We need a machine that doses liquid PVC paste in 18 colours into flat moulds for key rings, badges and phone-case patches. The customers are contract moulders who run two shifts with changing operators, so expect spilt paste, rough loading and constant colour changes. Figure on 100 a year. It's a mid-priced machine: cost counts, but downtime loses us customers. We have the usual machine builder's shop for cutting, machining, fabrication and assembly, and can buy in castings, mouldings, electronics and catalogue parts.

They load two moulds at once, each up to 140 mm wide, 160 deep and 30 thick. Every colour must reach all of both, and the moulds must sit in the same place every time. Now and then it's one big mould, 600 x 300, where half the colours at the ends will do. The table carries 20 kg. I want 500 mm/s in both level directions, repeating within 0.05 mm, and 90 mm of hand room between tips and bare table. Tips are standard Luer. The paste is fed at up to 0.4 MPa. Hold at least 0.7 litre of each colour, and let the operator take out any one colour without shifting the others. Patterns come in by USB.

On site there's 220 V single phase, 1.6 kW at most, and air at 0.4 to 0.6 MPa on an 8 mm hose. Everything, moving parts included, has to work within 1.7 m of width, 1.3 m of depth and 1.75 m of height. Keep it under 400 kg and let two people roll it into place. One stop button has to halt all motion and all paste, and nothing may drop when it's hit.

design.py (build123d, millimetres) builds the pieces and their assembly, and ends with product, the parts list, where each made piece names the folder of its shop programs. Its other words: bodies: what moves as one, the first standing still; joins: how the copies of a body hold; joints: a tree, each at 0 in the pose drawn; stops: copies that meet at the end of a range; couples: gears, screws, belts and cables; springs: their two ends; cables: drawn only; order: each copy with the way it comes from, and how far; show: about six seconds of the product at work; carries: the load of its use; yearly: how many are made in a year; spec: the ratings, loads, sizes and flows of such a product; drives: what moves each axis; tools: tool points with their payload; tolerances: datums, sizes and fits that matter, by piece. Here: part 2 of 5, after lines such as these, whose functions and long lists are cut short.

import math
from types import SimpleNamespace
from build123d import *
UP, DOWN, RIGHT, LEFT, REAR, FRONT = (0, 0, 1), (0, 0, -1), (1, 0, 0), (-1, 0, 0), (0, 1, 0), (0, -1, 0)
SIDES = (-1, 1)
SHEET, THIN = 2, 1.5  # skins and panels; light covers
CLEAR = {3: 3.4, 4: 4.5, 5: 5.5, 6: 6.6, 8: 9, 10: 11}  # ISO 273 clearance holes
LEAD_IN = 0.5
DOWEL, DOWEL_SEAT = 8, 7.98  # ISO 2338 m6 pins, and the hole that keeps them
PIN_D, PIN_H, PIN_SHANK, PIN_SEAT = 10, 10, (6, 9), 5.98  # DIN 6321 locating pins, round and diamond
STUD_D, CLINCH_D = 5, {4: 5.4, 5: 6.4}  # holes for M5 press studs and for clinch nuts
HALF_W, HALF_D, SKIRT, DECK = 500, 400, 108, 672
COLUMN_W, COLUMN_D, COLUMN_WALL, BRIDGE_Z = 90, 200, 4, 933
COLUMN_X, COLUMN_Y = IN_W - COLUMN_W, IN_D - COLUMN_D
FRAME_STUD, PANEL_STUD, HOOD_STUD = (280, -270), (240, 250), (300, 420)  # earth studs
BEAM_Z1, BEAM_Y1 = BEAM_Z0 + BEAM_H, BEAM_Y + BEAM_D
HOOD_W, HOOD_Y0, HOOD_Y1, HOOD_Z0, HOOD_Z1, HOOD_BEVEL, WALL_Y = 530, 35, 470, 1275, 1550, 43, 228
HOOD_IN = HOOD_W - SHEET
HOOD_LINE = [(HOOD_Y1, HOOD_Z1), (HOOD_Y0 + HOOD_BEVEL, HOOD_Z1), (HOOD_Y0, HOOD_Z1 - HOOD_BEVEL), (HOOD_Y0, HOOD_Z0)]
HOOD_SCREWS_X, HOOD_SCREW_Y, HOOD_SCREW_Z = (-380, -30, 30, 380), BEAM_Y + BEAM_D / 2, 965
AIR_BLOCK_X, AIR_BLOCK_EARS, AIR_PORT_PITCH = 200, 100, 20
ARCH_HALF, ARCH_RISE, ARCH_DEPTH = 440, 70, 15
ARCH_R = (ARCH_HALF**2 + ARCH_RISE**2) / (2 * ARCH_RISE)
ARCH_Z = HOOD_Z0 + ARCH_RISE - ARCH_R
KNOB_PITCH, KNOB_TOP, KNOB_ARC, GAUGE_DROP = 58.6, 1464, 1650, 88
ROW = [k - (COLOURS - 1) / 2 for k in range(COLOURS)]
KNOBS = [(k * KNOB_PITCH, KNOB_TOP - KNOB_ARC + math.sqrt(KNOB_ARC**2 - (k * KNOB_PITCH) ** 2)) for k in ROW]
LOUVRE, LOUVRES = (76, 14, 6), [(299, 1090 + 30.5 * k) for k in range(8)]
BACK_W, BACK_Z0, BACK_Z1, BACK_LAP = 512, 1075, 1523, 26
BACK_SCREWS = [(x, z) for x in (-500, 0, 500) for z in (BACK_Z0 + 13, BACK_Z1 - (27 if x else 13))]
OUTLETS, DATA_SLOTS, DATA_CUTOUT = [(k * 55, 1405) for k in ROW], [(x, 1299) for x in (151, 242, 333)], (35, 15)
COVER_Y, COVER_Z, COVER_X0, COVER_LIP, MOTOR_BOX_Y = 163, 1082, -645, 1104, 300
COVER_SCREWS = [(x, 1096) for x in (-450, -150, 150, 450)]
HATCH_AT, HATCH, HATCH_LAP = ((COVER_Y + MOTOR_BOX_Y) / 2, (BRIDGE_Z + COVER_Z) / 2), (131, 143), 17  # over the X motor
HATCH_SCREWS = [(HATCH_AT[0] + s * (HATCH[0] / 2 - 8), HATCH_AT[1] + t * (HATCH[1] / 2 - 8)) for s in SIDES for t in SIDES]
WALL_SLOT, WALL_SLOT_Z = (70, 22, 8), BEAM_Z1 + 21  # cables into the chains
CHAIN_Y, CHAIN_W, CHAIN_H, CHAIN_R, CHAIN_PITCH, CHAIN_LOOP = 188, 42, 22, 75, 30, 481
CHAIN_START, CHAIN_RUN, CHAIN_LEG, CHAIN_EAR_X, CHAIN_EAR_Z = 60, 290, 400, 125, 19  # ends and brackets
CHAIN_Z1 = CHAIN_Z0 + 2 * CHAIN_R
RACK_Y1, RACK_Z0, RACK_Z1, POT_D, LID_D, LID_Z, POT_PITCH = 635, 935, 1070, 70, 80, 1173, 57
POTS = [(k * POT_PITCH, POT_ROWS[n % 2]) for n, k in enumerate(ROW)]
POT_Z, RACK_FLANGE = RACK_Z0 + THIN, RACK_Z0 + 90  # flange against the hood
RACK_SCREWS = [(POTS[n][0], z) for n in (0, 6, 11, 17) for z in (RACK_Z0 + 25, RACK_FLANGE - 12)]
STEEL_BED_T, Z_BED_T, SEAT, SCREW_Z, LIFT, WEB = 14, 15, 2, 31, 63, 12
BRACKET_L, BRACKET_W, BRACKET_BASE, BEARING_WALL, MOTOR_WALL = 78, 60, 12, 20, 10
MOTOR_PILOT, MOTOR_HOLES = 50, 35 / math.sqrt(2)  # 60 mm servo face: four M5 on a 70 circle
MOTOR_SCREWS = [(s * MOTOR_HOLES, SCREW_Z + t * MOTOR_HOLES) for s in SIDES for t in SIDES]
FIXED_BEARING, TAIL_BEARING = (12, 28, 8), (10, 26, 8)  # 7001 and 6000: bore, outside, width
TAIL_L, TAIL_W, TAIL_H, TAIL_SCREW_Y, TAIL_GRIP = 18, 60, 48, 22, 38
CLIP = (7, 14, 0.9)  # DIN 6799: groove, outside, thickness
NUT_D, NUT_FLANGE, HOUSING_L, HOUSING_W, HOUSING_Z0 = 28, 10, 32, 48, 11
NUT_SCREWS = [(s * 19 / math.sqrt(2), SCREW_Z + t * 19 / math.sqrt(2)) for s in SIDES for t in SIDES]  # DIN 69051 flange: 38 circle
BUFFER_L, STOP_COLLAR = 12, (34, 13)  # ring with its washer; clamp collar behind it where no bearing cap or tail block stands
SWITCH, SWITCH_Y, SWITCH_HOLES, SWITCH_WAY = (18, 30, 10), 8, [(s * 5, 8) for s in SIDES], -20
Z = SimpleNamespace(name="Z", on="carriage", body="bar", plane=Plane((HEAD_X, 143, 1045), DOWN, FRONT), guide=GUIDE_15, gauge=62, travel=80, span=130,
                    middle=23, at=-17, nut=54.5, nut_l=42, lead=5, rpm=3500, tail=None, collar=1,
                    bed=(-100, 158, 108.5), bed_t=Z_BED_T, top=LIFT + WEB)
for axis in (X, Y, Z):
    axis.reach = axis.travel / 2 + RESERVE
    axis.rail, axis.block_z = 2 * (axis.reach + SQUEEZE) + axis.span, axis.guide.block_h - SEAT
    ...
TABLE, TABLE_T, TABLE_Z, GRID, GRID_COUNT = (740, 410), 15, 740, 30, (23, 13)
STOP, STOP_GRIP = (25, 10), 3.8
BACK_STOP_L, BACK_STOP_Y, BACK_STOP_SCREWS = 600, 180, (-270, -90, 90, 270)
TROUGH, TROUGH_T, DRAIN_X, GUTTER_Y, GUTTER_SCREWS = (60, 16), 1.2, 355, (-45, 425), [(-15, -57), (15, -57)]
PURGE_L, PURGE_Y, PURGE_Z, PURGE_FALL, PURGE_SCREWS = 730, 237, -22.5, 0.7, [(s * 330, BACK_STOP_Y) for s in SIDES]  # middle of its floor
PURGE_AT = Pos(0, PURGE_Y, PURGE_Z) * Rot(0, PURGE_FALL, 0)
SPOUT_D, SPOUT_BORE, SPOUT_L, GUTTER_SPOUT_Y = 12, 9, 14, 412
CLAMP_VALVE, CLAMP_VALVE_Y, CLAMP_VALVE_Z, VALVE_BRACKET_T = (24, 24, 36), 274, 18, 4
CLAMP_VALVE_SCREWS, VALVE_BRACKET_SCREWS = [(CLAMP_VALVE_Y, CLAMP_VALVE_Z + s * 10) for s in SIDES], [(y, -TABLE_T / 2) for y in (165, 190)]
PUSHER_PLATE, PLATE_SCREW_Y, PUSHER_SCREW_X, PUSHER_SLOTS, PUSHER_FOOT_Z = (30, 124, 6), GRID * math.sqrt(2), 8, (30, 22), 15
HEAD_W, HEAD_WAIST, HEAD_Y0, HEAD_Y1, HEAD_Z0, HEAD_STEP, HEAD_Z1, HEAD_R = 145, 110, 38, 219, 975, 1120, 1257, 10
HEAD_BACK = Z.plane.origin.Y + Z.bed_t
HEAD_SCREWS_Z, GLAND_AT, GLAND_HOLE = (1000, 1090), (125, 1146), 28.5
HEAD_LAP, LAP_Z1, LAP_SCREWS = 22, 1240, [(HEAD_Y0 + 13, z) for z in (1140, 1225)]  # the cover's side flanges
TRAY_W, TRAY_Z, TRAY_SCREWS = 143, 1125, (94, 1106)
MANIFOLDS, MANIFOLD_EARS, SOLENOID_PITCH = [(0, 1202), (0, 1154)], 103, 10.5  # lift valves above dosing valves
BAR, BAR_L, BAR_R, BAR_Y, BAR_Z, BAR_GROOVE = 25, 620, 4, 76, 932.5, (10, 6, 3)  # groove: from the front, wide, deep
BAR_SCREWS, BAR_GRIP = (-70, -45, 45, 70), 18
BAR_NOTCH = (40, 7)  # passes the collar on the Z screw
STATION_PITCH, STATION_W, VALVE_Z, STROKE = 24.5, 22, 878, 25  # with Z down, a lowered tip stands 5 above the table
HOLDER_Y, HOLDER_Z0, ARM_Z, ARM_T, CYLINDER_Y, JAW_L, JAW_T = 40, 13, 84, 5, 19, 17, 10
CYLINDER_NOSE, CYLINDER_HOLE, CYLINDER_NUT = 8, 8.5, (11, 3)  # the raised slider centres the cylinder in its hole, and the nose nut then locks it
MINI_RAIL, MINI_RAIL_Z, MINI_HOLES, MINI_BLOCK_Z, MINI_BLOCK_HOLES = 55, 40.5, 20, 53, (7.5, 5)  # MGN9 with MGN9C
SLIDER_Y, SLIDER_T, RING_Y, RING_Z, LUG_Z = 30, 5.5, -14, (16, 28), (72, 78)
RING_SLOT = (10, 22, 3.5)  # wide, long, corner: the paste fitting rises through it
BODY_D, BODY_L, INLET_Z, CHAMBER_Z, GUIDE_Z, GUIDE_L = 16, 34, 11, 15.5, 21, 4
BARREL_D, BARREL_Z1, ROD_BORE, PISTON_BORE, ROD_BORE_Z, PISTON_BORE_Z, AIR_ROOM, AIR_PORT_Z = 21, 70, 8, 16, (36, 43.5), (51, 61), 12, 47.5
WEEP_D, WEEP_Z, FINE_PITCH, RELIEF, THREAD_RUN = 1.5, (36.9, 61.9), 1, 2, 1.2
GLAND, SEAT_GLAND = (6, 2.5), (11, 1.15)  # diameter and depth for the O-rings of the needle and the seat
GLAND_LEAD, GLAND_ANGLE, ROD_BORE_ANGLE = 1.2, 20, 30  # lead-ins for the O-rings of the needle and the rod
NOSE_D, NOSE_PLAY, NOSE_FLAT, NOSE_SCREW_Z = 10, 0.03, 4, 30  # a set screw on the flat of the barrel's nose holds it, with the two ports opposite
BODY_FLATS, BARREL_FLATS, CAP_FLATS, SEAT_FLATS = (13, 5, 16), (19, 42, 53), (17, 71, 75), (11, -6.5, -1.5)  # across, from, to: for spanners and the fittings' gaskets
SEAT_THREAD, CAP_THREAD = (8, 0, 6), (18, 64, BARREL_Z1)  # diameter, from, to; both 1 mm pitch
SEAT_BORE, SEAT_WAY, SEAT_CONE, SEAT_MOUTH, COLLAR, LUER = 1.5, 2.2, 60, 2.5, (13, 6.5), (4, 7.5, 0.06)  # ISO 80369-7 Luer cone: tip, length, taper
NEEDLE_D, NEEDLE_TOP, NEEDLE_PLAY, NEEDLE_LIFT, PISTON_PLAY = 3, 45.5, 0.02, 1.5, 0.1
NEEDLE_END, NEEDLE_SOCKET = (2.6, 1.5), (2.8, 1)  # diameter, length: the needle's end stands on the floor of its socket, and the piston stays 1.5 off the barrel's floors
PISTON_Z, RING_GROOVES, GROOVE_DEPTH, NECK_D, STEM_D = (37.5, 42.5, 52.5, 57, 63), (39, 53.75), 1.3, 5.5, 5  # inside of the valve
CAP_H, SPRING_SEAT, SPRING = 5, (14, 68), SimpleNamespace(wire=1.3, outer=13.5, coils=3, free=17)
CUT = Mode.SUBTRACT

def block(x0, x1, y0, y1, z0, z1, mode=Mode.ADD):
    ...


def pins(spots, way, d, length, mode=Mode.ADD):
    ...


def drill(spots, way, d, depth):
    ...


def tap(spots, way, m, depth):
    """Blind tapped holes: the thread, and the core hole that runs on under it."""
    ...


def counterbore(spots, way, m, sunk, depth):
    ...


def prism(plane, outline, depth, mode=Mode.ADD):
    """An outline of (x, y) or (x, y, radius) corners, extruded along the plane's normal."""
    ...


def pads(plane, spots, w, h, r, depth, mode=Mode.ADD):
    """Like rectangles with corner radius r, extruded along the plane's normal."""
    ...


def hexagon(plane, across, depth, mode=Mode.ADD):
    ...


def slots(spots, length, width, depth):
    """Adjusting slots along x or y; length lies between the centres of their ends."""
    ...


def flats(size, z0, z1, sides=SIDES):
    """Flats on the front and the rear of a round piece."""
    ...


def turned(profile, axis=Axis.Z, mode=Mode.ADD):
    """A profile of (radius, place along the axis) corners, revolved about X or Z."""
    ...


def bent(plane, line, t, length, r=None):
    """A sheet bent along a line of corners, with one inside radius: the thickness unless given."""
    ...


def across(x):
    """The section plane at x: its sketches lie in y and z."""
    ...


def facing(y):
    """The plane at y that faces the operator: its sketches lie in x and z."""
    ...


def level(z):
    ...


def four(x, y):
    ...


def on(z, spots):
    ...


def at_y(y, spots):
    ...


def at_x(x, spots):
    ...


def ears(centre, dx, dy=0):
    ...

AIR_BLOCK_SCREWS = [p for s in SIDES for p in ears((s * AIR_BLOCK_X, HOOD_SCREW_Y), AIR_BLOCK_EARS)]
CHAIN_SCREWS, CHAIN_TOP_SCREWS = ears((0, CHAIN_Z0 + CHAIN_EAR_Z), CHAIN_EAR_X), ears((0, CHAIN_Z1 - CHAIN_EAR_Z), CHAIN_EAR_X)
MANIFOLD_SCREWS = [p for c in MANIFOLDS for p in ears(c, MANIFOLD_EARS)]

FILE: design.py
def make_purge_tray():
    """Hangs behind the table on two thumb screws; the needles are bled into it, and it falls toward its spout over the gutter."""
    (width, height), floor, ear = TROUGH, Plane(PURGE_AT), PURGE_SCREWS[1][0] + 15
    wall = PURGE_Y - width / 2
    with BuildPart() as tray:
        bent(Plane(PURGE_AT * across(-PURGE_L / 2).location), [(-width / 2, height), (-width / 2, 0), (width / 2, 0), (width / 2, height)], TROUGH_T, PURGE_L)
        bent(across(-ear), [(BACK_STOP_Y - STOP[0] / 2, 0), (wall, 0), (wall, PURGE_Z + height / 2)], TROUGH_T, 2 * ear)
        pads(Plane.XY, [(0, BACK_STOP_Y - 5)], BACK_STOP_L + 10, STOP[0] + 14, 3, TROUGH_T, CUT)  # clear of the back stop
        drill(on(0, PURGE_SCREWS), UP, CLEAR[6], TROUGH_T)
        drill([floor.from_local_coords((DRAIN_X, 0, 0))], floor.z_dir, SPOUT_BORE, TROUGH_T)
    return tray.part


def make_gutter():
    half = TROUGH[0] / 2
    with BuildPart() as gutter:
        bent(facing(GUTTER_Y[1]), [(-half, TROUGH[1]), (-half, 0), (half, 0), (half, TROUGH[1])], TROUGH_T, GUTTER_Y[1] - GUTTER_Y[0])
        block(4 - half, half - 4, GUTTER_SCREWS[0][1] - 9, GUTTER_Y[0], 0, TROUGH_T)  # its screws stand in a dry ear
        drill(on(0, GUTTER_SCREWS), UP, CLEAR[4], TROUGH_T)
        drill([(0, GUTTER_SPOUT_Y, 0)], UP, SPOUT_BORE, TROUGH_T)
    return gutter.part


def make_trough_end():
    half = TROUGH[0] / 2
    with BuildPart() as end:
        prism(facing(TROUGH_T / 2), [(-half, 0, 2), (half, 0, 2), (half, TROUGH[1]), (-half, TROUGH[1])], TROUGH_T)
    return end.part


def make_spout():
    with BuildPart() as spout:
        pins([(0, 0, 0)], DOWN, SPOUT_D, SPOUT_L)
        drill([(0, 0, 0)], DOWN, SPOUT_BORE, SPOUT_L)
    return spout.part


def make_valve_bracket():
    """Lies along the table's left edge, and rises beside the purge tray's left end to carry the clamp valve."""
    x, y0 = -TABLE[0] / 2 - VALVE_BRACKET_T, VALVE_BRACKET_SCREWS[0][0] - 12
    y1, y2, top = CLAMP_VALVE_Y - CLAMP_VALVE[1] / 2, CLAMP_VALVE_Y + CLAMP_VALVE[1] / 2, CLAMP_VALVE_Z + CLAMP_VALVE[2] / 2
    with BuildPart() as bracket:
        prism(across(x), [(y0, -TABLE_T, 2), (y2, -TABLE_T, 6), (y2, top, 2), (y1, top, 2), (y1, 0, 4), (y0, 0, 2)], VALVE_BRACKET_T)
        drill(at_x(x, VALVE_BRACKET_SCREWS), RIGHT, CLEAR[4], VALVE_BRACKET_T)
        drill(at_x(x, CLAMP_VALVE_SCREWS), RIGHT, 4, VALVE_BRACKET_T)
    return bracket.part


def make_pusher_plate():
    """Slides across the pusher's line on two screws in the grid; the pusher slides along its line on two screws in the plate."""
    width, length, thick = PUSHER_PLATE
    with BuildPart() as plate:
        pads(Plane.XY, [(0, 0)], width, length, 4, thick)
        slots([(0, s * PLATE_SCREW_Y, 0) for s in SIDES], (0, PUSHER_SLOTS[1]), CLEAR[6], thick)
        drill([(s * PUSHER_SCREW_X, 0, 0) for s in SIDES], UP, 6, thick)
    return plate.part


def make_pusher_jaw():
    """Its vee takes the free corner of a mould, and drives it against both stops."""
    with BuildPart() as jaw:
        prism(level(-6), [(0, -15, 1), (28, -15, 1), (28, -11), (17, 0, 3), (28, 11), (28, 15, 1), (0, 15, 1)], 12)
        tap([(0, 0, 0)], RIGHT, 5, 10)
    return jaw.part


# ---------------------------------------------------------------- Hood, beam cover and pot rack
def louvre():
    """One pressed louvre, open along its lower edge."""
    length, width, height = LOUVRE
    with BuildPart() as form:
        prism(across(-length / 2), [(-width / 2, 0), (width / 2, 0), (-width / 2, height)], length)
        prism(facing(width / 2), [(-length / 2, 0), (length / 2, 0), (length / 2 - height, height), (height - length / 2, height)], width, Mode.INTERSECT)
    return form.part


def hood_side_outline(side):
    """On the right an ear closes the beam; on the left the X motor passes through."""
    ear = COVER_Z - SHEET
    foot = [(WALL_Y, ear), (COVER_Y + SHEET + 2, ear), (COVER_Y + SHEET, ear - 2), (COVER_Y + SHEET, BRIDGE_Z)] if side > 0 else \
        [(WALL_Y, COVER_Z + 1), (MOTOR_BOX_Y - SHEET, COVER_Z + 1), (MOTOR_BOX_Y - SHEET, BRIDGE_Z)]
    return [(side * y, z) for y, z in (*HOOD_LINE, (WALL_Y, HOOD_Z0), *foot, (HOOD_Y1, BRIDGE_Z))]


def louvres(side):
    return LOUVRES if side > 0 else LOUVRES[1:]  # on the left the motor box takes the lowest one's place


def hood_side(side):
    form = louvre()
    with BuildPart() as sheet:
        prism(Plane.XY, hood_side_outline(side), SHEET)
        with Locations(*[(side * y, z, SHEET) for y, z in louvres(side)]):
            add(form)
        with Locations(*[(side * y, z, 0) for y, z in louvres(side)]):
            add(form, mode=CUT)
    return sheet.part


def make_left_hood_side():
    return hood_side(-1)


def make_right_hood_side():
    return hood_side(1)


def make_hood_face():
    with BuildPart() as face:
        bent(across(-HOOD_IN), HOOD_LINE, SHEET, 2 * HOOD_IN)
        drill([(0, HOOD_Y0, ARCH_Z)], REAR, 2 * ARCH_R, SHEET)
        drill(at_y(HOOD_Y0, KNOBS), REAR, 30.5, SHEET)
        drill([(x, HOOD_Y0, z - GAUGE_DROP) for x, z in KNOBS], REAR, 40.5, SHEET)
    return face.part


def make_arch_plate():
    with BuildPart() as plate:
        with BuildSketch(facing(HOOD_Y0 + ARCH_DEPTH + SHEET)):
            with Locations((0, ARCH_Z)):
                Circle(ARCH_R + SHEET)
            with Locations((0, HOOD_Z0 + ARCH_RISE)):
                Rectangle(2 * ARCH_HALF, 2 * ARCH_RISE, mode=Mode.INTERSECT)
        extrude(amount=SHEET)
    return plate.part


ARCH_ANGLE = math.degrees(math.asin((ARCH_HALF - 2) / ARCH_R))


def make_arch_strip():
    with BuildPart() as strip:
        with BuildSketch(facing(HOOD_Y0 + ARCH_DEPTH)):
            with BuildLine():
                inner, outer = (CenterArc((0, ARCH_Z), r, 90 - ARCH_ANGLE, 2 * ARCH_ANGLE) for r in (ARCH_R, ARCH_R + SHEET))
                Line(inner @ 0, outer @ 0)
                Line(inner @ 1, outer @ 1)
            make_face()
        extrude(amount=ARCH_DEPTH - SHEET, dir=FRONT)
    return strip.part


def make_hood_wall():
    """Soffit and back wall of the chain bay; its flange lies on the beam."""
    with BuildPart() as wall:
        bent(across(-HOOD_IN), [(HOOD_Y0 + SHEET, HOOD_Z0), (WALL_Y, HOOD_Z0), (WALL_Y, BEAM_Z1), (BEAM_Y1 - 12, BEAM_Z1)], SHEET, 2 * HOOD_IN)
        block(-ARCH_HALF, ARCH_HALF, HOOD_Y0, HOOD_Y0 + ARCH_DEPTH + SHEET, HOOD_Z0, HOOD_Z0 + SHEET, CUT)
        drill([(x, HOOD_SCREW_Y, BEAM_Z1) for x in HOOD_SCREWS_X], UP, CLEAR[6], SHEET)
        drill(on(BEAM_Z1, AIR_BLOCK_SCREWS), UP, CLEAR[5], SHEET)
        drill(at_y(WALL_Y, COVER_SCREWS + CHAIN_SCREWS), REAR, CLINCH_D[4], SHEET)
        pads(facing(WALL_Y + SHEET), [(0, WALL_SLOT_Z)], *WALL_SLOT, SHEET, CUT)
    return wall.part


def make_hood_back():
    """Rear frame and floor of the hood; its flange stands against the beam."""
    with BuildPart() as back:
        bent(across(-HOOD_IN), [(BEAM_Y1, HOOD_SCREW_Z + 15), (BEAM_Y1, BRIDGE_Z), (HOOD_Y1, BRIDGE_Z), (HOOD_Y1, HOOD_Z1 - SHEET)], SHEET, 2 * HOOD_IN)
        for s in SIDES:
            block(s * (COLUMN_X - 10), s * HOOD_IN, BEAM_Y1, HALF_D, BRIDGE_Z, BEAM_Z1, CUT)
        pads(facing(HOOD_Y1), [(0, (BACK_Z0 + BACK_Z1) / 2)], 2 * (BACK_W - BACK_LAP), BACK_Z1 - BACK_Z0 - 2 * BACK_LAP, 5, SHEET, CUT)
        drill([(x, BEAM_Y1, HOOD_SCREW_Z) for x in HOOD_SCREWS_X], REAR, CLEAR[6], SHEET)
        drill([(x, HOOD_Y1, HOOD_SCREW_Z) for x in HOOD_SCREWS_X], FRONT, 18, SHEET)  # way for the driver
        drill(at_y(HOOD_Y1, BACK_SCREWS), FRONT, CLINCH_D[4], SHEET)
        drill(at_y(HOOD_Y1, RACK_SCREWS), FRONT, CLINCH_D[5], SHEET)
        drill(on(BRIDGE_Z, [HOOD_STUD]), UP, STUD_D, SHEET)
    return back.part


def make_back_plate():
    with BuildPart() as plate:
        pads(facing(HOOD_Y1 + THIN), [(0, (BACK_Z0 + BACK_Z1) / 2)], 2 * BACK_W, BACK_Z1 - BACK_Z0, 2, THIN)
        pads(facing(HOOD_Y1 + THIN), DATA_SLOTS, *DATA_CUTOUT, 1, THIN, CUT)
        drill(at_y(HOOD_Y1, OUTLETS), REAR, 12.5, THIN)
        drill(at_y(HOOD_Y1, BACK_SCREWS), REAR, CLEAR[4], THIN)
    return plate.part


def make_beam_cover():
    """Open underneath for the link; the chains lie on its top."""
    root = WALL_Y - 3 * SHEET
    with BuildPart() as cover:
        bent(across(COVER_X0), [(WALL_Y, COVER_LIP), (WALL_Y, COVER_Z - SHEET), (COVER_Y + SHEET, COVER_Z - SHEET), (COVER_Y + SHEET, BRIDGE_Z)][::-1], SHEET, HOOD_W - COVER_X0)
        for x0, x1 in ((COVER_X0, 4 - HOOD_IN), (-45, 45), (HOOD_IN - 4, HOOD_W)):
            block(x0, x1, root, WALL_Y, BRIDGE_Z, COVER_LIP, CUT)
        drill(at_y(WALL_Y, COVER_SCREWS), FRONT, CLEAR[4], SHEET)
    return cover.part


def make_motor_box():
    """Top, back and bottom of the beam cover where it overhangs the hood."""
    with BuildPart() as box:
        bent(across(COVER_X0), [(COVER_Y + SHEET, BRIDGE_Z), (MOTOR_BOX_Y, BRIDGE_Z), (MOTOR_BOX_Y, COVER_Z), (WALL_Y - 3 * SHEET, COVER_Z)], SHEET, -HOOD_W - 1 - COVER_X0)
    return box.part


def make_motor_box_end():
    with BuildPart() as end:
        prism(across(COVER_X0 - SHEET), [(COVER_Y, BRIDGE_Z), (MOTOR_BOX_Y, BRIDGE_Z, 4), (MOTOR_BOX_Y, COVER_Z, 4), (COVER_Y, COVER_Z, 4)], SHEET)
        pads(across(COVER_X0 - SHEET), [HATCH_AT], *(size - 2 * HATCH_LAP for size in HATCH), 10, SHEET, CUT)
        drill(at_x(COVER_X0, HATCH_SCREWS), LEFT, CLINCH_D[4], SHEET)
    return end.part


def make_hatch():
    with BuildPart() as hatch:
        pads(across(COVER_X0 - SHEET - THIN), [HATCH_AT], *HATCH, 3, THIN)
        drill(at_x(COVER_X0 - SHEET, HATCH_SCREWS), LEFT, CLEAR[4], THIN)
    return hatch.part


def make_rack():
    """A channel in which the pots stand; the slits show their level. It is flush with the hood's sides."""
    half, top = HOOD_W - THIN, RACK_Z1 - THIN
    with BuildPart() as rack:
        bent(across(-half), [(HOOD_Y1, RACK_FLANGE), (HOOD_Y1, RACK_Z0), (RACK_Y1, RACK_Z0), (RACK_Y1, top)], THIN, 2 * half)
        pads(level(RACK_Z0), [(x, RACK_Y1) for x, _ in POTS], 10.5, 20, 3, RACK_Z1 - RACK_Z0, CUT)
        drill(on(RACK_Z0, POTS), UP, 32, THIN)
        drill(at_y(HOOD_Y1, RACK_SCREWS), REAR, CLEAR[5], THIN)
    return rack.part


def make_rack_top():
    with BuildPart() as top:
        block(THIN - HOOD_W, HOOD_W - THIN, HOOD_Y1, RACK_Y1, RACK_Z1 - THIN, RACK_Z1)
        drill(on(RACK_Z1, POTS), DOWN, POT_D + 1, THIN)
    return top.part


def make_rack_end():
    with BuildPart() as end:
        prism(across(-THIN / 2), [(HOOD_Y1, RACK_Z0, 3), (RACK_Y1, RACK_Z0, 3), (RACK_Y1, RACK_Z1), (HOOD_Y1, RACK_Z1)], THIN)
    return end.part


# ---------------------------------------------------------------- Head
def make_head_tray():
    """Stands behind the Z bed, above the beam, and carries the solenoid manifolds and the chains' ends."""
    top = CHAIN_Z1 - CHAIN_H / 2 - 1
    with BuildPart() as tray:
        bent(across(-TRAY_W), [(HEAD_BACK + SHEET, TRAY_SCREWS[1] - 10), (HEAD_BACK + SHEET, TRAY_Z - SHEET), (HEAD_Y1, TRAY_Z - SHEET), (HEAD_Y1, top)], SHEET, 2 * TRAY_W)
        drill([(s * TRAY_SCREWS[0], HEAD_BACK, TRAY_SCREWS[1]) for s in SIDES], REAR, CLINCH_D[4], SHEET)
        drill(at_y(HEAD_Y1, MANIFOLD_SCREWS), FRONT, CLINCH_D[4], SHEET)
        drill(at_y(HEAD_Y1, CHAIN_TOP_SCREWS), FRONT, CLEAR[4], SHEET)
    return tray.part


def make_head_cover():
    """Upper front and top; it laps over the sides, and comes off forward with every tube in place."""
    half, root = HEAD_W + THIN, HEAD_W - THIN
    with BuildPart() as cover:
        bent(across(-HEAD_W), [(HEAD_Y1, HEAD_Z1), (HEAD_Y0, HEAD_Z1), (HEAD_Y0, HEAD_STEP + 0.5)], THIN, 2 * HEAD_W, HEAD_R)
        for s in SIDES:
            block(s * root, s * HEAD_W, HEAD_Y0, HEAD_Y0 + THIN, HEAD_STEP, LAP_Z1 + 2, CUT)  # bend relief
        bent(level(HEAD_STEP + 0.5), [(-half, HEAD_Y0 + HEAD_LAP), (-half, HEAD_Y0), (half, HEAD_Y0), (half, HEAD_Y0 + HEAD_LAP)], THIN, LAP_Z1 - HEAD_STEP - 0.5)
        drill(at_x(-half, LAP_SCREWS), RIGHT, CLEAR[4], 2 * half)
    return cover.part


def make_head_front():
    with BuildPart() as front:
        block(-HEAD_WAIST, HEAD_WAIST, HEAD_Y0, HEAD_Y0 + THIN, HEAD_Z0, HEAD_STEP)
    return front.part


def make_right_head_side():
    y0, z1 = HEAD_Y0 + THIN, HEAD_Z1 - THIN
    chain_y, chain_z = CHAIN_Y - CHAIN_W / 2 - 2, CHAIN_Z1 - CHAIN_H / 2 - 3
    with BuildPart() as wall:
        bent(facing(HEAD_Y1), [(HEAD_WAIST, HEAD_Z0), (HEAD_WAIST, HEAD_STEP), (HEAD_W, HEAD_STEP), (HEAD_W, z1)], THIN, HEAD_Y1 - y0)
        prism(across(0), [(y0, HEAD_Z0), (HEAD_BACK - 0.5, HEAD_Z0), (HEAD_BACK - 0.5, TRAY_Z), (HEAD_Y1, TRAY_Z), (HEAD_Y1, chain_z), (chain_y, chain_z), (chain_y, z1),
                          (y0 + THIN, z1, HEAD_R), (y0 + THIN, HEAD_STEP - 4), (y0, HEAD_STEP - 4)], HEAD_W, Mode.INTERSECT)
        drill([(HEAD_W, *GLAND_AT)], LEFT, GLAND_HOLE, THIN)
        drill(at_x(HEAD_W, LAP_SCREWS), LEFT, CLINCH_D[4], THIN)
        drill([(HEAD_WAIST, HEAD_BACK - (Z.bed_t - SEAT) / 2, z) for z in HEAD_SCREWS_Z], LEFT, CLEAR[4], THIN)
    return wall.part


def make_left_head_side():
    with BuildPart() as wall:
        mirror(make_right_head_side(), Plane.YZ)
    return wall.part


def make_valve_bar():
    """The holders' set screws run in the groove along its underside."""
    y, width, depth = BAR_GROOVE
    with BuildPart() as bar:
        pads(across(-BAR_L / 2), [(0, 0)], BAR, BAR, BAR_R, BAR_L)
        block(-BAR_L / 2, BAR_L / 2, y - BAR / 2 - width / 2, y - BAR / 2 + width / 2, -BAR / 2, depth - BAR / 2, CUT)
        block(-BAR_NOTCH[0] / 2, BAR_NOTCH[0] / 2, BAR / 2 - BAR_NOTCH[1], BAR / 2, -BAR / 2, BAR / 2, CUT)
        counterbore([(x, -BAR / 2, 0) for x in BAR_SCREWS], REAR, 6, BAR - BAR_GRIP, BAR)
    return bar.part


def make_holder():
    """Straddles the valve bar; carries the miniature rail on its face and the lift cylinder on its arm."""
    low, high = (BAR_Z - VALVE_Z + s * (BAR / 2 + 0.05) for s in SIDES)
    back, end, nose, top = HOLDER_Y + 12, BAR_Y + JAW_L, CYLINDER_Y - 8, ARM_Z + ARM_T
    with BuildPart() as holder:
        prism(across(-STATION_W / 2), [(HOLDER_Y, HOLDER_Z0), (back, HOLDER_Z0), (back, low - JAW_T, 4), (end, low - JAW_T, 2), (end, low, 1), (BAR_Y, low, 3.5),
                                       (BAR_Y, high, 3.5), (end, high, 1), (end, high + JAW_T, 2), (back, high + JAW_T, 4), (back, top, 2), (nose, top, 1), (nose, ARM_Z, 1),
                                       (HOLDER_Y, ARM_Z, 3.5)], STATION_W)
        drill([(0, CYLINDER_Y, top)], DOWN, CYLINDER_HOLE, ARM_T)  # clears the M8 x 1 cylinder nose
        drill([(0, BAR_Y + BAR_GROOVE[0], low)], DOWN, 5, JAW_T)
        tap([(0, HOLDER_Y, MINI_RAIL_Z + s * MINI_HOLES) for s in SIDES], REAR, 3, 7)
    return holder.part


def make_slider():
    """Rides on the miniature block; one set screw holds the valve in its slotted ring, and the cylinder rod screws into its lug."""
    face, (width, length, corner) = SLIDER_Y - SLIDER_T, RING_SLOT
    with BuildPart() as slider:
        prism(across(-STATION_W / 2), [(RING_Y, RING_Z[0], 1), (SLIDER_Y, RING_Z[0]), (SLIDER_Y, LUG_Z[1]), (CYLINDER_Y - 6, LUG_Z[1], 1), (CYLINDER_Y - 6, LUG_Z[0], 1),
                                       (face, LUG_Z[0], 3.2), (face, RING_Z[1], 3.2), (RING_Y, RING_Z[1], 1)], STATION_W)
        drill([(0, 0, RING_Z[0])], UP, BODY_D, RING_Z[1] - RING_Z[0])
        pads(level(RING_Z[0]), [(0, length / 2)], width, length, corner, RING_Z[1] - RING_Z[0] + 1, CUT)
        drill([(0, RING_Y, sum(RING_Z) / 2)], REAR, 5, -RING_Y)
        drill([(0, CYLINDER_Y, LUG_Z[0])], UP, 4, LUG_Z[1] - LUG_Z[0])
        drill([(x, face, MINI_BLOCK_Z + z) for x, z in four(*MINI_BLOCK_HOLES)], REAR, CLEAR[3], SLIDER_T)
    return slider.part


# ---------------------------------------------------------------- Needle valve: profiles are (radius, z), from the lower end up
BODY_R, BARREL_R, NEEDLE_BORE = BODY_D / 2 - 0.03, BARREL_D / 2, NEEDLE_D + 0.2
CONE = math.tan(math.radians(SEAT_CONE / 2))


def spigot(thread, downward):
    """A fine male thread with its chamfer and its relief, from the tip to the shoulder."""
    d, z0, z1 = thread
    tip, root, way = (z0, z1, 1) if downward else (z1, z0, -1)
    return [(d / 2 - 0.7, tip), (d / 2, tip + way * 0.7), (d / 2, root - way * RELIEF), (d / 2 - 0.7, root - way * RELIEF), (d / 2 - 0.7, root)]


def socket(thread, downward, core_to):
    """A fine female thread from its mouth, and the core hole under it."""
    d, z0, z1 = thread
    mouth, end = (z0, z1 + THREAD_RUN) if downward else (z1, z0 - THREAD_RUN)
    return [(d / 2, mouth), (d / 2, end), (d / 2 - FINE_PITCH / 2, end), (d / 2 - FINE_PITCH / 2, core_to)]


BODY_OUTSIDE = [(BODY_R - LEAD_IN, 0), (BODY_R, LEAD_IN), (BODY_R, BODY_L)]
GLAND_Z, NOSE_Z, NOSE_R = GUIDE_Z - GLAND_LEAD - GLAND[1], GUIDE_Z + GUIDE_L, (NOSE_D - NOSE_PLAY) / 2
BODY_BORE = [(NOSE_D / 2 + 0.3, BODY_L), (NOSE_D / 2, BODY_L - 0.3), (NOSE_D / 2, GUIDE_Z),
             (GLAND[0] / 2 + GLAND_LEAD * math.tan(math.radians(GLAND_ANGLE)), GUIDE_Z), (GLAND[0] / 2, GUIDE_Z - GLAND_LEAD)]
BARREL_OUTSIDE = [(NOSE_R - 0.3, NOSE_Z), (NOSE_R, NOSE_Z + 0.3), (NOSE_R, BODY_L), (BARREL_R - LEAD_IN, BODY_L), (BARREL_R, BODY_L + LEAD_IN), (BARREL_R, BARREL_Z1)]
NOSE_FLATS, ROD_CONE = (2 * NOSE_FLAT, NOSE_SCREW_Z - 2.1, NOSE_SCREW_Z + 2.1), math.tan(math.radians(ROD_BORE_ANGLE))
CAP_OUTSIDE = [*spigot(CAP_THREAD, True), (BARREL_R, BARREL_Z1), (BARREL_R, BARREL_Z1 + CAP_H - 1), (BARREL_R - 1, BARREL_Z1 + CAP_H)]
SEAT_OUTSIDE = [(LUER[0] / 2, -COLLAR[1] - LUER[1]), ((LUER[0] + LUER[1] * LUER[2]) / 2, -COLLAR[1]), (COLLAR[0] / 2 - LEAD_IN, -COLLAR[1]), (COLLAR[0] / 2, LEAD_IN - COLLAR[1]),
                (COLLAR[0] / 2, 0), *spigot(SEAT_THREAD, False)[::-1]]
NEEDLE_POINT = [(r, SEAT_THREAD[2] + (r - SEAT_MOUTH / 2) / CONE) for r in (0.3, NEEDLE_D / 2)]
NEEDLE_TAIL = [(NEEDLE_D / 2, NEEDLE_TOP - NEEDLE_END[1]), (NEEDLE_END[0] / 2, NEEDLE_TOP - NEEDLE_END[1] + 0.2), (NEEDLE_END[0] / 2, NEEDLE_TOP)]


def piston_land(bore, z0, z1, groove):
    r, root = (bore - PISTON_PLAY) / 2, bore / 2 - GROOVE_DEPTH
    return [(r - 0.3, z0), (r, z0 + 0.3), (r, groove), (root, groove), (root, groove + 2), (r, groove + 2), (r, z1)]


PISTON_OUTSIDE = [*piston_land(ROD_BORE, *PISTON_Z[:2], RING_GROOVES[0]), (NECK_D / 2, PISTON_Z[1]), (NECK_D / 2, PISTON_Z[2]),
                  *piston_land(PISTON_BORE, *PISTON_Z[2:4], RING_GROOVES[1]), (STEM_D / 2, PISTON_Z[3]), (STEM_D / 2, PISTON_Z[4])]

def make_fluid_body():
    with BuildPart() as body:
        turned([*BODY_OUTSIDE, *BODY_BORE, (GLAND[0] / 2, GLAND_Z), (NEEDLE_BORE / 2, GLAND_Z), (NEEDLE_BORE / 2, CHAMBER_Z), *socket(SEAT_THREAD, True, CHAMBER_Z)[::-1]])
        drill([(0, 0, 0)], UP, *SEAT_GLAND)
        flats(*BODY_FLATS)
        drill([(0, 0, INLET_Z)], REAR, 5, BODY_D)  # M5 paste inlet
        drill([(0, 0, NOSE_SCREW_Z)], FRONT, 4, BODY_D)  # M4 set screw
    return body.part


def make_barrel():
    """Air cylinder of the valve; its nose holds the needle guide down."""
    z0, z1 = PISTON_BORE_Z
    with BuildPart() as barrel:
        turned([*BARREL_OUTSIDE, *socket(CAP_THREAD, False, z1), (PISTON_BORE / 2 + 0.3, z1), (PISTON_BORE / 2, z1 - 0.8), (PISTON_BORE / 2, z0),
                (AIR_ROOM / 2, z0), (AIR_ROOM / 2, ROD_BORE_Z[1] + (AIR_ROOM - ROD_BORE) / 2 / ROD_CONE), (ROD_BORE / 2, ROD_BORE_Z[1]), (ROD_BORE / 2, ROD_BORE_Z[0]),
                (NEEDLE_BORE / 2, ROD_BORE_Z[0]), (NEEDLE_BORE / 2, NOSE_Z)])
        flats(*BARREL_FLATS)
        flats(*NOSE_FLATS, sides=[-1])
        drill([(0, 0, AIR_PORT_Z)], FRONT, 5, BARREL_D)  # M5 air port
        drill([(0, 0, z) for z in WEEP_Z], REAR, WEEP_D, BARREL_D)  # weep hole, and vent of the spring room
    return barrel.part


def make_valve_cap():
    with BuildPart() as cap:
        turned([*CAP_OUTSIDE, (2, CAP_OUTSIDE[-1][1]), (2, SPRING_SEAT[1]), (SPRING_SEAT[0] / 2, SPRING_SEAT[1]), (SPRING_SEAT[0] / 2, CAP_THREAD[1])])
        flats(*CAP_FLATS)
    return cap.part


def make_valve_seat():
    top = SEAT_THREAD[2]
    with BuildPart() as part:
        turned([*SEAT_OUTSIDE, (SEAT_MOUTH / 2, top), (SEAT_BORE / 2, top - (SEAT_MOUTH - SEAT_BORE) / 2 / CONE), (SEAT_BORE / 2, 0),
                (SEAT_WAY / 2, 0), (SEAT_WAY / 2, SEAT_OUTSIDE[0][1])])
        flats(*SEAT_FLATS)
    return part.part


def make_needle():
    with BuildPart() as needle:
        turned([(0, NEEDLE_POINT[0][1]), *NEEDLE_POINT, *NEEDLE_TAIL, (0, NEEDLE_TOP)])
    return needle.part


def make_piston():
    with BuildPart() as piston:
        turned([(0, PISTON_Z[0]), *PISTON_OUTSIDE, (0, PISTON_Z[4])])
        drill([(0, 0, PISTON_Z[0])], UP, NEEDLE_SOCKET[0], NEEDLE_TOP - PISTON_Z[0])
        drill([(0, 0, PISTON_Z[0])], UP, NEEDLE_D + NEEDLE_PLAY, NEEDLE_TOP - NEEDLE_SOCKET[1] - PISTON_Z[0])
    return piston.part


GUIDE_D, GUIDE_NOSE, GUIDE_BORE = NOSE_D - 0.06, GLAND[0] - 0.1, NEEDLE_D + 0.03


def make_needle_guide():
    """Guides the needle; its nose fills the lead-in, and closes the gland of the O-ring."""
    with BuildPart() as guide:
        pins([(0, 0, GUIDE_Z)], UP, GUIDE_D, GUIDE_L)
        pins([(0, 0, GUIDE_Z)], DOWN, GUIDE_NOSE, GLAND_LEAD)
        drill([(0, 0, NOSE_Z)], DOWN, GUIDE_BORE, GUIDE_L + GLAND_LEAD)
    return guide.part


def make_valve_spring():
    with BuildPart() as spring:
        pins([(0, 0, 0)], UP, SPRING.outer, SPRING_SEAT[1] - PISTON_Z[3])
        drill([(0, 0, 0)], UP, SPRING.outer - 2 * SPRING.wire, SPRING_SEAT[1] - PISTON_Z[3])
    return spring.part


# ---------------------------------------------------------------- Standard parts
CAP_HEADS = {3: (5.5, 2.5), 4: (7, 3), 5: (8.5, 4), 6: (10, 5), 8: (13, 6), 10: (16, 8)}  # ISO 4762: head, key
BUTTON_HEADS = {3: (5.7, 1.65, 2), 4: (7.6, 2.2, 2.5), 5: (9.5, 2.75, 3), 6: (10.5, 3.3, 4)}  # ISO 7380: head, height, key


def shank(m, length):
    return [(0, -length), (0.38 * m, -length), (m / 2, min(0.12 * m, 0.6) - length), (m / 2, 0)]


def make_cap_screw(m, length):
    head, key = CAP_HEADS[m]
    with BuildPart() as screw:
        turned([*shank(m, length), (head / 2, 0), (head / 2, 0.9 * m), (0.45 * head, m), (0, m)])
        hexagon(level(m), key, -0.55 * m, CUT)
    return screw.part


def make_button_screw(m, length):
    head, height, key = BUTTON_HEADS[m]
    with BuildPart() as screw:
        turned([*shank(m, length), (head / 2, 0), (head / 2, 0.15 * height), (0.42 * head, 0.55 * height), (0.65 * key, height), (0, height)])
        hexagon(level(height), key, -0.8 * height, CUT)
    return screw.part


def make_set_screw(m, length):
    with BuildPart() as screw:
        turned([*shank(m, length), (0, 0)])
        hexagon(Plane.XY, m / 2, -2.3, CUT)
    return screw.part


def make_nut(m, across_flats, height):
    with BuildPart() as nut:
        hexagon(Plane.XY, across_flats, height)
        drill([(0, 0, 0)], UP, m, height)
    return nut.part


def make_stud():
    with BuildPart() as stud:
        turned([(0, 0), (STUD_D / 2, 0), (STUD_D / 2, 11.4), (1.9, 12), (0, 12)])
    return stud.part


STUD_FLANGE = 0.8


def make_weld_stud():
    with BuildPart() as stud:
        turned([(0, 0), (3.25, 0), (3.25, STUD_FLANGE), (STUD_D / 2, STUD_FLANGE), (STUD_D / 2, 10), (0, 10)])
    return stud.part


def make_clinch_nut(m, body):
    with BuildPart() as nut:
        turned([(m / 2, -0.9), (CLINCH_D[m] / 2, -0.9), (CLINCH_D[m] / 2, 0), (body / 2, 0), (body / 2, 2), (m / 2, 2)])
    return nut.part


def make_dowel(length):
    with BuildPart() as dowel:
        turned([(0, 0), (0.4 * DOWEL, 0), (DOWEL / 2, 0.8), (DOWEL / 2, length - 0.8), (0.4 * DOWEL, length), (0, length)])
    return dowel.part


def make_locating_pin(diamond):
    """z = 0 is its shoulder. The diamond pin bears on two lands, toward +y and -y, and leaves x free."""
    r, (shank_d, shank_l) = PIN_D / 2 - 0.005, PIN_SHANK
    with BuildPart() as pin:
        turned([(0, -shank_l), (shank_d / 2 - 0.4, -shank_l), (shank_d / 2, 1 - shank_l), (shank_d / 2, 0), (r, 0), (r, PIN_H - 2.5), (r - 0.7, PIN_H), (0, PIN_H)])
        for s in SIDES * diamond:
            prism(Plane.XY, [(s * x, y) for x, y in ((0.7, -6), (6, -6), (6, 6), (0.7, 6), (3.6, 0))], PIN_H, CUT)
    return pin.part


def make_thumb_screw():
    with BuildPart() as screw:
        turned([*shank(6, 12), (11.5, 0), (12, 0.5), (12, 4.5), (11.5, 5), (0, 5)])
    return screw.part


def make_e_clip():
    groove, outside, thick = CLIP
    with BuildPart() as clip:
        pins([(0, 0, 0)], UP, outside, thick)
        drill([(0, 0, 0)], UP, groove, thick)
        block(0, outside, -3, 3, 0, thick, CUT)
    return clip.part


def make_bush(outside, bore, length):
    """A standoff, or one ring of a bearing."""
    with BuildPart() as bush:
        pins([(0, 0, 0)], UP, outside, length)
        drill([(0, 0, 0)], UP, bore, length)
    return bush.part


def make_o_ring(bore, cord):
    with BuildPart() as ring:
        Torus((bore + cord) / 2, cord / 2)
    return ring.part


# ---------------------------------------------------------------- Bought units of the axes
def rail_section(w, h, play=0):
    half = [(w / 2, 0), (w / 2, 0.4 * h), (0.38 * w, 0.52 * h), (0.38 * w, 0.62 * h), (w / 2, 0.74 * h), (w / 2, h + play)]
    return [(y + play, z) for y, z in half] + [(-y - play, z) for y, z in half[::-1]]


def make_rail(axis):
    guide = axis.guide
    with BuildPart() as rail:
        prism(across(-axis.rail / 2), rail_section(guide.w, guide.h), axis.rail)
        holes = [(x, 0, guide.h) for x in axis.rail_holes]
        drill(holes, DOWN, 1.9 * guide.m, guide.h - guide.grip)
        drill(holes, DOWN, CLEAR[guide.m], guide.h)
    return rail.part


def make_guide_block(axis):
    guide, top = axis.guide, axis.guide.block_h
    with BuildPart() as part:
        block(10 - guide.block_l / 2, guide.block_l / 2 - 10, -guide.block_w / 2, guide.block_w / 2, guide.under, top)
        block(-guide.block_l / 2, guide.block_l / 2, 1 - guide.block_w / 2, guide.block_w / 2 - 1, guide.under, top - 1)  # end caps with wipers
        prism(across(-guide.block_l / 2), rail_section(guide.w, guide.h, 0.03), guide.block_l, CUT)
        drill(on(top, axis.block_holes), DOWN, guide.m, guide.tapped)
    return part.part


def make_ball_screw(axis):
    """Journals for the coupling, the M12 x 1 lock nut, the 7001 pair and the 6000 bearing with its clip."""
    end = [(8, axis.screw_end)]
    if axis.tail:
        shoulder, groove, lip = (axis.tail + TAIL_L + x for x in (-TAIL_BEARING[2], 0, CLIP[2] + 0.05))
        end = [(8, axis.tail), (6.5, axis.tail), (6.5, shoulder), (5, shoulder), (5, groove), (CLIP[0] / 2, groove), (CLIP[0] / 2, lip), (5, lip), (5, axis.screw_end)]
    with BuildPart() as screw:
        turned([(0, -46), (4.5, -46), (5, -45.5), (5, -30), (6, -30), (6, 0), (8, 0), *end, (0, axis.screw_end)], Axis.X)
    return screw.part


def make_ball_nut(axis):
    face = HOUSING_L / 2
    with BuildPart() as nut:
        pins([(face, 0, SCREW_Z)], RIGHT, 48, NUT_FLANGE)
        block(face, face + NUT_FLANGE, -24, 24, HOUSING_Z0, 2 * SCREW_Z - HOUSING_Z0, Mode.INTERSECT)
        pins([(face, 0, SCREW_Z)], LEFT, NUT_D - 0.04, axis.nut_l - NUT_FLANGE)
        drill([(face + NUT_FLANGE, 0, SCREW_Z)], LEFT, 16.06, axis.nut_l)
        drill(at_x(face, NUT_SCREWS), RIGHT, CLEAR[5], NUT_FLANGE)
    return nut.part


def make_lock_nut():
    with BuildPart() as nut:
        pins([(-16, 0, 0)], LEFT, 17, 5)
        pads(across(-28), [(0, 0)], 19, 19, 4, 7)
        drill([(-16, 0, 0)], LEFT, 12, 12)
    return nut.part


def make_coupling():
    with BuildPart() as coupling:
        turned([(7, -66), (15, -66), (15, -54), (13, -54), (13, -44), (15, -44), (15, -32), (5, -32), (5, -47), (7, -47)], Axis.X)
        block(-66, -55, -0.5, 0.5, 0, 15, CUT)  # clamp slits
        block(-43, -32, -0.5, 0.5, 0, 15, CUT)
    return coupling.part


MOTOR_L, BRAKE_MOTOR_L, MOTOR_PLUG_Y = 100, 125, 42


def motor_plugs(length):
    """Where the power and the encoder plug stand along the motor."""
    return -BRACKET_L - length + 48, -BRACKET_L - length + 14


def make_motor(length):
    face, half = -BRACKET_L, BRACKET_W / 2
    with BuildPart() as motor:
        pads(across(face), [(0, SCREW_Z)], BRACKET_W, BRACKET_W, 3, 26 - length)
        pads(across(face - 8), [(y, SCREW_Z + z) for y, z in four(half, half)], 22, 22, 5, -length, CUT)
        pins([(face - length, 0, SCREW_Z)], RIGHT, 56, 26)  # encoder cap
        pins([(face, 0, SCREW_Z)], RIGHT, MOTOR_PILOT - 0.04, 3)
        for x in motor_plugs(length):
            block(x - 9, x + 9, 20, MOTOR_PLUG_Y, SCREW_Z - 8, SCREW_Z + 8)
        drill(at_x(face, MOTOR_SCREWS), LEFT, CLEAR[5], 8)
        drill([(face + 3, 0, SCREW_Z)], LEFT, 14.06, 70)
        drill([(face - 15, 0, SCREW_Z)], LEFT, 30.4, 42)
    return motor.part


def make_rotor():
    face = -BRACKET_L
    with BuildPart() as rotor:
        pins([(face + 30, 0, 0)], LEFT, 14, 96)
        pins([(face - 15.03, 0, 0)], LEFT, 30, 41.94)
    return rotor.part


def make_buffer():
    """z = 0 is the face that the ball nut meets; the washer behind it bridges the bearing's bore."""
    with BuildPart() as buffer:
        turned([(8, 0), (13.5, 0), (14, 0.5), (14, BUFFER_L - 2), (15, BUFFER_L - 2), (15, BUFFER_L), (8, BUFFER_L)])
    return buffer.part


def make_stop_collar():
    d, width = STOP_COLLAR
    with BuildPart() as collar:
        pins([(0, 0, 0)], UP, d, width)
        drill([(0, 0, 0)], UP, 16, width)
        block(0, d, -0.75, 0.75, 0, width, CUT)  # clamp slit
        drill([(12, -6, width / 2)], FRONT, 9, d)  # seat of its screw
    return collar.part


def make_axis_switch():
    width, length, height = SWITCH
    with BuildPart() as switch:
        pads(Plane.XY, [(0, 0)], width, length, 1, height)
        counterbore(on(height, SWITCH_HOLES), DOWN, 3, 3.5, height)
    return switch.part


LINK_W, LINK_H, EAR_T = CHAIN_W - 4, CHAIN_H - 2, 6


def make_chain_bend():
    """Two rows of side links joined by crossbars; the origin is the middle of the bend."""
    straight = range(-CHAIN_PITCH // 2, -CHAIN_LEG, -CHAIN_PITCH)
    links = [Pos(x, 0, s * CHAIN_R) for x in straight for s in SIDES] + [Rot(0, 22.5 * (k + 0.5), 0) * Pos(0, 0, CHAIN_R) for k in range(8)]

    def band(height, width, mode):
        near, far = CHAIN_R - height / 2, CHAIN_R + height / 2
        prism(facing(width / 2), [(-CHAIN_LEG, -far), (far, -far, far - 0.5), (far, far, far - 0.5), (-CHAIN_LEG, far), (-CHAIN_LEG, near), (near, near, near - 0.5),
                                  (near, -near, near - 0.5), (-CHAIN_LEG, -near)], width, mode)

    with BuildPart() as chain:
        band(LINK_H, LINK_W, Mode.ADD)
        band(LINK_H - 4, LINK_W - 5, CUT)
        with Locations(*links):
            Box(12, LINK_W - 5, CHAIN_H + 4, mode=CUT)
        with Locations(*[link * Pos(0, s * LINK_W / 2, 0) for link in links for s in SIDES]):
            Box(1.5, 2, CHAIN_H + 4, mode=CUT)
    return chain.part


def make_chain_run(way, ear_y, hole):
    """The straight links of both chains and their end brackets, whose ears stand up or hang down."""
    links = [(s * x, 0) for x in range(CHAIN_START + CHAIN_PITCH // 2, CHAIN_RUN - 10, CHAIN_PITCH) for s in SIDES]
    y0 = ear_y - CHAIN_Y
    with BuildPart() as run:
        Box(2 * CHAIN_RUN, CHAIN_W, CHAIN_H)
        Box(2 * CHAIN_RUN, LINK_W + 0.2, LINK_H + 0.2, mode=CUT)
        block(-CHAIN_START, CHAIN_START, -CHAIN_W, CHAIN_W, -LINK_H / 2 - 0.1, CHAIN_H, CUT)
        pads(level(-CHAIN_H), links, 12, LINK_W - 5, 0, 2 * CHAIN_H, CUT)
        pads(level(-CHAIN_H), [(x, s * CHAIN_W / 2) for x, _ in links for s in SIDES], 1.5, 2, 0, 2 * CHAIN_H, CUT)
        for x, z in ears((0, way * CHAIN_EAR_Z), CHAIN_EAR_X):
            block(x - 10, x + 10, CHAIN_W / 2, HEAD_Y1 + EAR_T - CHAIN_Y, 0, way * CHAIN_H / 2)
            block(x - 10, x + 10, y0, HEAD_Y1 + EAR_T - CHAIN_Y, 0, z)
            block(x - 10, x + 10, y0, y0 + EAR_T, z - 7, z + 7)
            drill([(x, y0, z)], REAR, hole, EAR_T)
    return run.part


# ---------------------------------------------------------------- Bought units of the needle stations
MINI_W, MINI_H, MINI_GRIP, CYLINDER_L = 9, 6.5, 3, 33 + STROKE
PORT_THREAD, FITTING_L, ELBOW_L, FLOW_L = 3.5, 14, 16, 20  # M5 fittings, each with a gasket under its hexagon
CYLINDER_Z = ARM_Z + ARM_T
PASTE_MOUTH, AIR_MOUTH = (0, BODY_FLATS[0] / 2 + FITTING_L, INLET_Z), (0, -BARREL_FLATS[0] / 2 - 9, AIR_PORT_Z + ELBOW_L)
LIFT_MOUTH = (0, CYLINDER_Y, CYLINDER_Z + CYLINDER_L + FLOW_L)


def make_mini_rail():
    with BuildPart() as rail:
        prism(across(-MINI_RAIL / 2), rail_section(MINI_W, MINI_H), MINI_RAIL)
        drill([(k * MINI_HOLES, 0, MINI_H) for k in (-1, 0, 1)], DOWN, 6, MINI_H - MINI_GRIP)
        drill([(k * MINI_HOLES, 0, MINI_H) for k in (-1, 0, 1)], DOWN, CLEAR[3], MINI_H)
    return rail.part


def make_mini_block():
    top = HOLDER_Y - SLIDER_Y
    with BuildPart() as part:
        block(-14.5, 14.5, -10, 10, 2, top)
        prism(across(-14.5), rail_section(MINI_W, MINI_H, 0.03), 29, CUT)
        drill(on(top, four(*MINI_BLOCK_HOLES[::-1])), DOWN, 3, 3)
    return part.part


def make_lift_cylinder():
    """Pen cylinder with an M5 port in its end; z = 0 is the shoulder of its M8 x 1 nose."""
    with BuildPart() as cylinder:
        turned([(2.03, -CYLINDER_NOSE), (4, -CYLINDER_NOSE), (4, 0), (6, 0), (6, CYLINDER_L), (2.5, CYLINDER_L), (2.5, CYLINDER_L - 5), (1, CYLINDER_L - 5),
                (1, 22 + STROKE), (5, 22 + STROKE), (5, 16), (2.03, 16)])
    return cylinder.part


def make_flow_control():
    """One needle meters the air in and one meters it out, for 200 mm/s both ways: 3 mJ at each end of the stroke."""
    with BuildPart() as control:
        pins([(0, 0, 0)], DOWN, 5, PORT_THREAD)
        hexagon(Plane.XY, 8, 3)
        pins([(0, 0, 3)], UP, 9, FLOW_L - 3)
        pins([(0, 0, z) for z in (6, 11)], FRONT, 4, 8)
        drill([(0, 0, -PORT_THREAD)], UP, 2, FLOW_L + PORT_THREAD)
        drill([(0, 0, FLOW_L)], DOWN, 4, 6)
    return control.part


def make_lift_rod():
    foot = LUG_Z[0] - CYLINDER_Z
    with BuildPart() as rod:
        turned([(0, foot), (2, foot), (2, 16 + STROKE), (4.97, 16 + STROKE), (4.97, 22 + STROKE), (0, 22 + STROKE)])
    return rod.part


def make_straight_fitting():
    with BuildPart() as fitting:
        hexagon(Plane.XY, 8, 6)
        turned([(0, -PORT_THREAD), (2.5, -PORT_THREAD), (2.5, 0), (4, 0.5), (4, FITTING_L), (0, FITTING_L)])
        drill([(0, 0, -PORT_THREAD)], UP, 2.5, FITTING_L + PORT_THREAD)
        drill([(0, 0, FITTING_L)], DOWN, 4, 10)
    return fitting.part


def make_air_elbow():
    with BuildPart() as elbow:
        pins([(0, 0, 0)], DOWN, 5, PORT_THREAD)
        hexagon(Plane.XY, 8, 4)
        pins([(0, 0, 4)], UP, 7, 4)
        pins([(0, -4.5, 9)], REAR, 9, ELBOW_L + 4.5)
        drill([(0, 0, 9)], DOWN, 2, 9 + PORT_THREAD)
        drill([(0, ELBOW_L, 9)], FRONT, 4, ELBOW_L + 2)
    return elbow.part


TIP_Z = -28


def make_tip():
    z0, z1 = SEAT_OUTSIDE[0][1], -COLLAR[1] - 1.5
    with BuildPart() as tip:
        turned([(0.3, TIP_Z), (0.45, TIP_Z), (0.45, z0 - 7), (1.3, z0 - 7), (3.2, z0), (3.5, z1 - 1), (3.9, z1 - 1), (3.9, z1), ((LUER[0] + (z1 - z0) * LUER[2]) / 2, z1),
                (LUER[0] / 2, z0), (0.3, z0 - 4)])
    return tip.part


SOLENOIDS, PORT_RISE, PORT_OUT = [k * SOLENOID_PITCH for k in ROW], 14, 28


def make_manifold():
    """Eighteen solenoid valves on one base, each with a 4 mm outlet above it; air ports at both ends, and one plug for the coils."""
    with BuildPart() as manifold:
        pads(Plane.XY, [(0, 0)], 2 * MANIFOLD_EARS + 12, 42, 0, 20)
        pads(level(20), [(x, -6) for x in SOLENOIDS], 10, 28, 0, 22)
        pins([(x, PORT_RISE, 20) for x in SOLENOIDS], UP, 8, PORT_OUT - 20)
        pins([(s * MANIFOLD_EARS, PORT_RISE, 20) for s in SIDES] + [(-MANIFOLD_EARS, -PORT_RISE, 20)], UP, 11, PORT_OUT - 20)
        drill([(s * MANIFOLD_EARS, 0, 0) for s in SIDES], UP, CLEAR[4], 20)
    return manifold.part


def make_tube_gland():
    with BuildPart() as gland:
        turned([(11.5, -9), (14, -9), (14, 0), (16, 0), (16, 4), (14, 4), (14, 42), (11.5, 42)])
    return gland.part


# ---------------------------------------------------------------- Bought pneumatics
def make_regulator():
    """z = 0 is the hood's face; the M30 x 1.5 neck takes the blue nut."""
    with BuildPart() as regulator:
        pads(level(-SHEET), [(0, 0)], 38, 38, 5, -43)
        turned([(0, -SHEET), (15, -SHEET), (15, 8), (12, 8), (12, 12), (13, 12), (12.5, 36), (10.5, 38), (0, 38)])
        with PolarLocations(13.6, 10):
            with Locations((0, 0, 27)):
                Cylinder(2, 24, mode=CUT)
        pins(on(-45, REGULATOR_PORTS), DOWN, 10, 10)
    return regulator.part


REGULATOR_PORTS = [(-10, 6), (10, 6), (0, -11)]  # in, out, gauge


def make_regulator_nut():
    with BuildPart() as nut:
        turned([(15, 0), (19.5, 0), (19.5, 5), (18, 7), (15, 7)])
        with PolarLocations(20.5, 8):
            Cylinder(2.2, 14, mode=CUT)
    return nut.part


def make_gauge():
    with BuildPart() as gauge:
        turned([(0, -38), (5, -38), (5, -22), (20, -22), (20, 0), (22, 0), (22, 1.5), (20.5, 3), (18.5, 3), (18, -1), (19, -1), (19, -2), (0, -2)])  # the bezel holds the dial
    return gauge.part


def make_gauge_dial():
    with BuildPart() as dial:
        pins([(0, 0, -2)], UP, 37.9, 1)
        with PolarLocations(14.5, 11, -45, 297):
            with Locations((0, 0, -1)):
                Box(4, 0.7, 0.6, mode=CUT)
        prism(level(-1), [(-11, -11), (5, 3), (3, 5)], 1)
    return dial.part


def make_gauge_clamp():
    with BuildPart() as clamp:
        prism(facing(7), [(-24, -SHEET), (-24, -26), (24, -26), (24, -SHEET), (22, -SHEET), (22, -24), (-22, -24), (-22, -SHEET)], 14)
        hexagon(level(-26), 13, -4)
        drill([(0, 0, -24)], DOWN, 10, 6)
    return clamp.part


OUTLET_REACH, OUTLET_DROP = 14.5, 56


def make_outlet():
    """Bulkhead elbow with the spindle of its slide valve hanging down; z = 0 is the back plate."""
    with BuildPart() as outlet:
        pins([(0, 0, -20)], UP, 12, 20)
        hexagon(Plane.XY, 17, 4)
        pins([(0, 0, 4)], UP, 12, OUTLET_REACH - 4)
        pins([(0, 8, OUTLET_REACH)], FRONT, 14, 8 + OUTLET_DROP - 10)
        pins([(0, 10 - OUTLET_DROP, OUTLET_REACH)], FRONT, 10, 10)
    return outlet.part


def make_outlet_sleeve():
    with BuildPart() as sleeve:
        pins([(0, -11, OUTLET_REACH)], FRONT, 24, 26)
        drill([(0, -11, OUTLET_REACH)], FRONT, 14, 26)
    return sleeve.part


POT_L, POT_SPOUT, LID_H = 256, 34, 27


def make_pot():
    """z = 0 is the shoulder that it stands on."""
    r = POT_D / 2
    with BuildPart() as pot:
        turned([(2, -POT_SPOUT), (4.5, -POT_SPOUT), (4.5, -22), (8, -20), (15, -8), (15, 0), (r - 3, 0), (r, 3), (r, POT_L), (r - 6, POT_L), (r - 6, POT_L - 22), (r - 2.5, POT_L - 28), (r - 2.5, 8), (12, 3), (12, -7), (2, -20)])
    return pot.part


def make_pot_lid(nipple=10, bore=4, vented=False):
    seal = POT_L - (LID_Z - POT_Z)
    with BuildPart() as lid:
        turned([(POT_D / 2, 0), (LID_D / 2, 0), (LID_D / 2, LID_H - 2), (LID_D / 2 - 2, LID_H), (nipple / 2, LID_H), (nipple / 2, LID_H + 12), (bore / 2, LID_H + 12),
                (bore / 2, seal), (POT_D / 2, seal)])
        with PolarLocations(LID_D / 2 + 3.5, 12):
            with Locations((0, 0, LID_H / 2 + 3)):
                Cylinder(5, LID_H, mode=CUT)
        if vented:
            drill([(POT_D / 4, 0, seal)], UP, 3, LID_H)
    return lid.part


def make_blanking_plug():
    with BuildPart() as plug:
        turned([(0, -8), (3, -8), (3, 0), (2, 0), (2, 12), (0, 12)])
    return plug.part


def make_air_block():
    with BuildPart() as part:
        pads(Plane.XY, [(0, 0)], 2 * AIR_BLOCK_EARS + 14, 22, 0, 22)
        pins([(k * AIR_PORT_PITCH, 0, 22) for k in range(-4, 5)], UP, 10, 10)
        drill([(s * AIR_BLOCK_EARS, 0, 0) for s in SIDES], UP, CLEAR[5], 22)
    return part.part
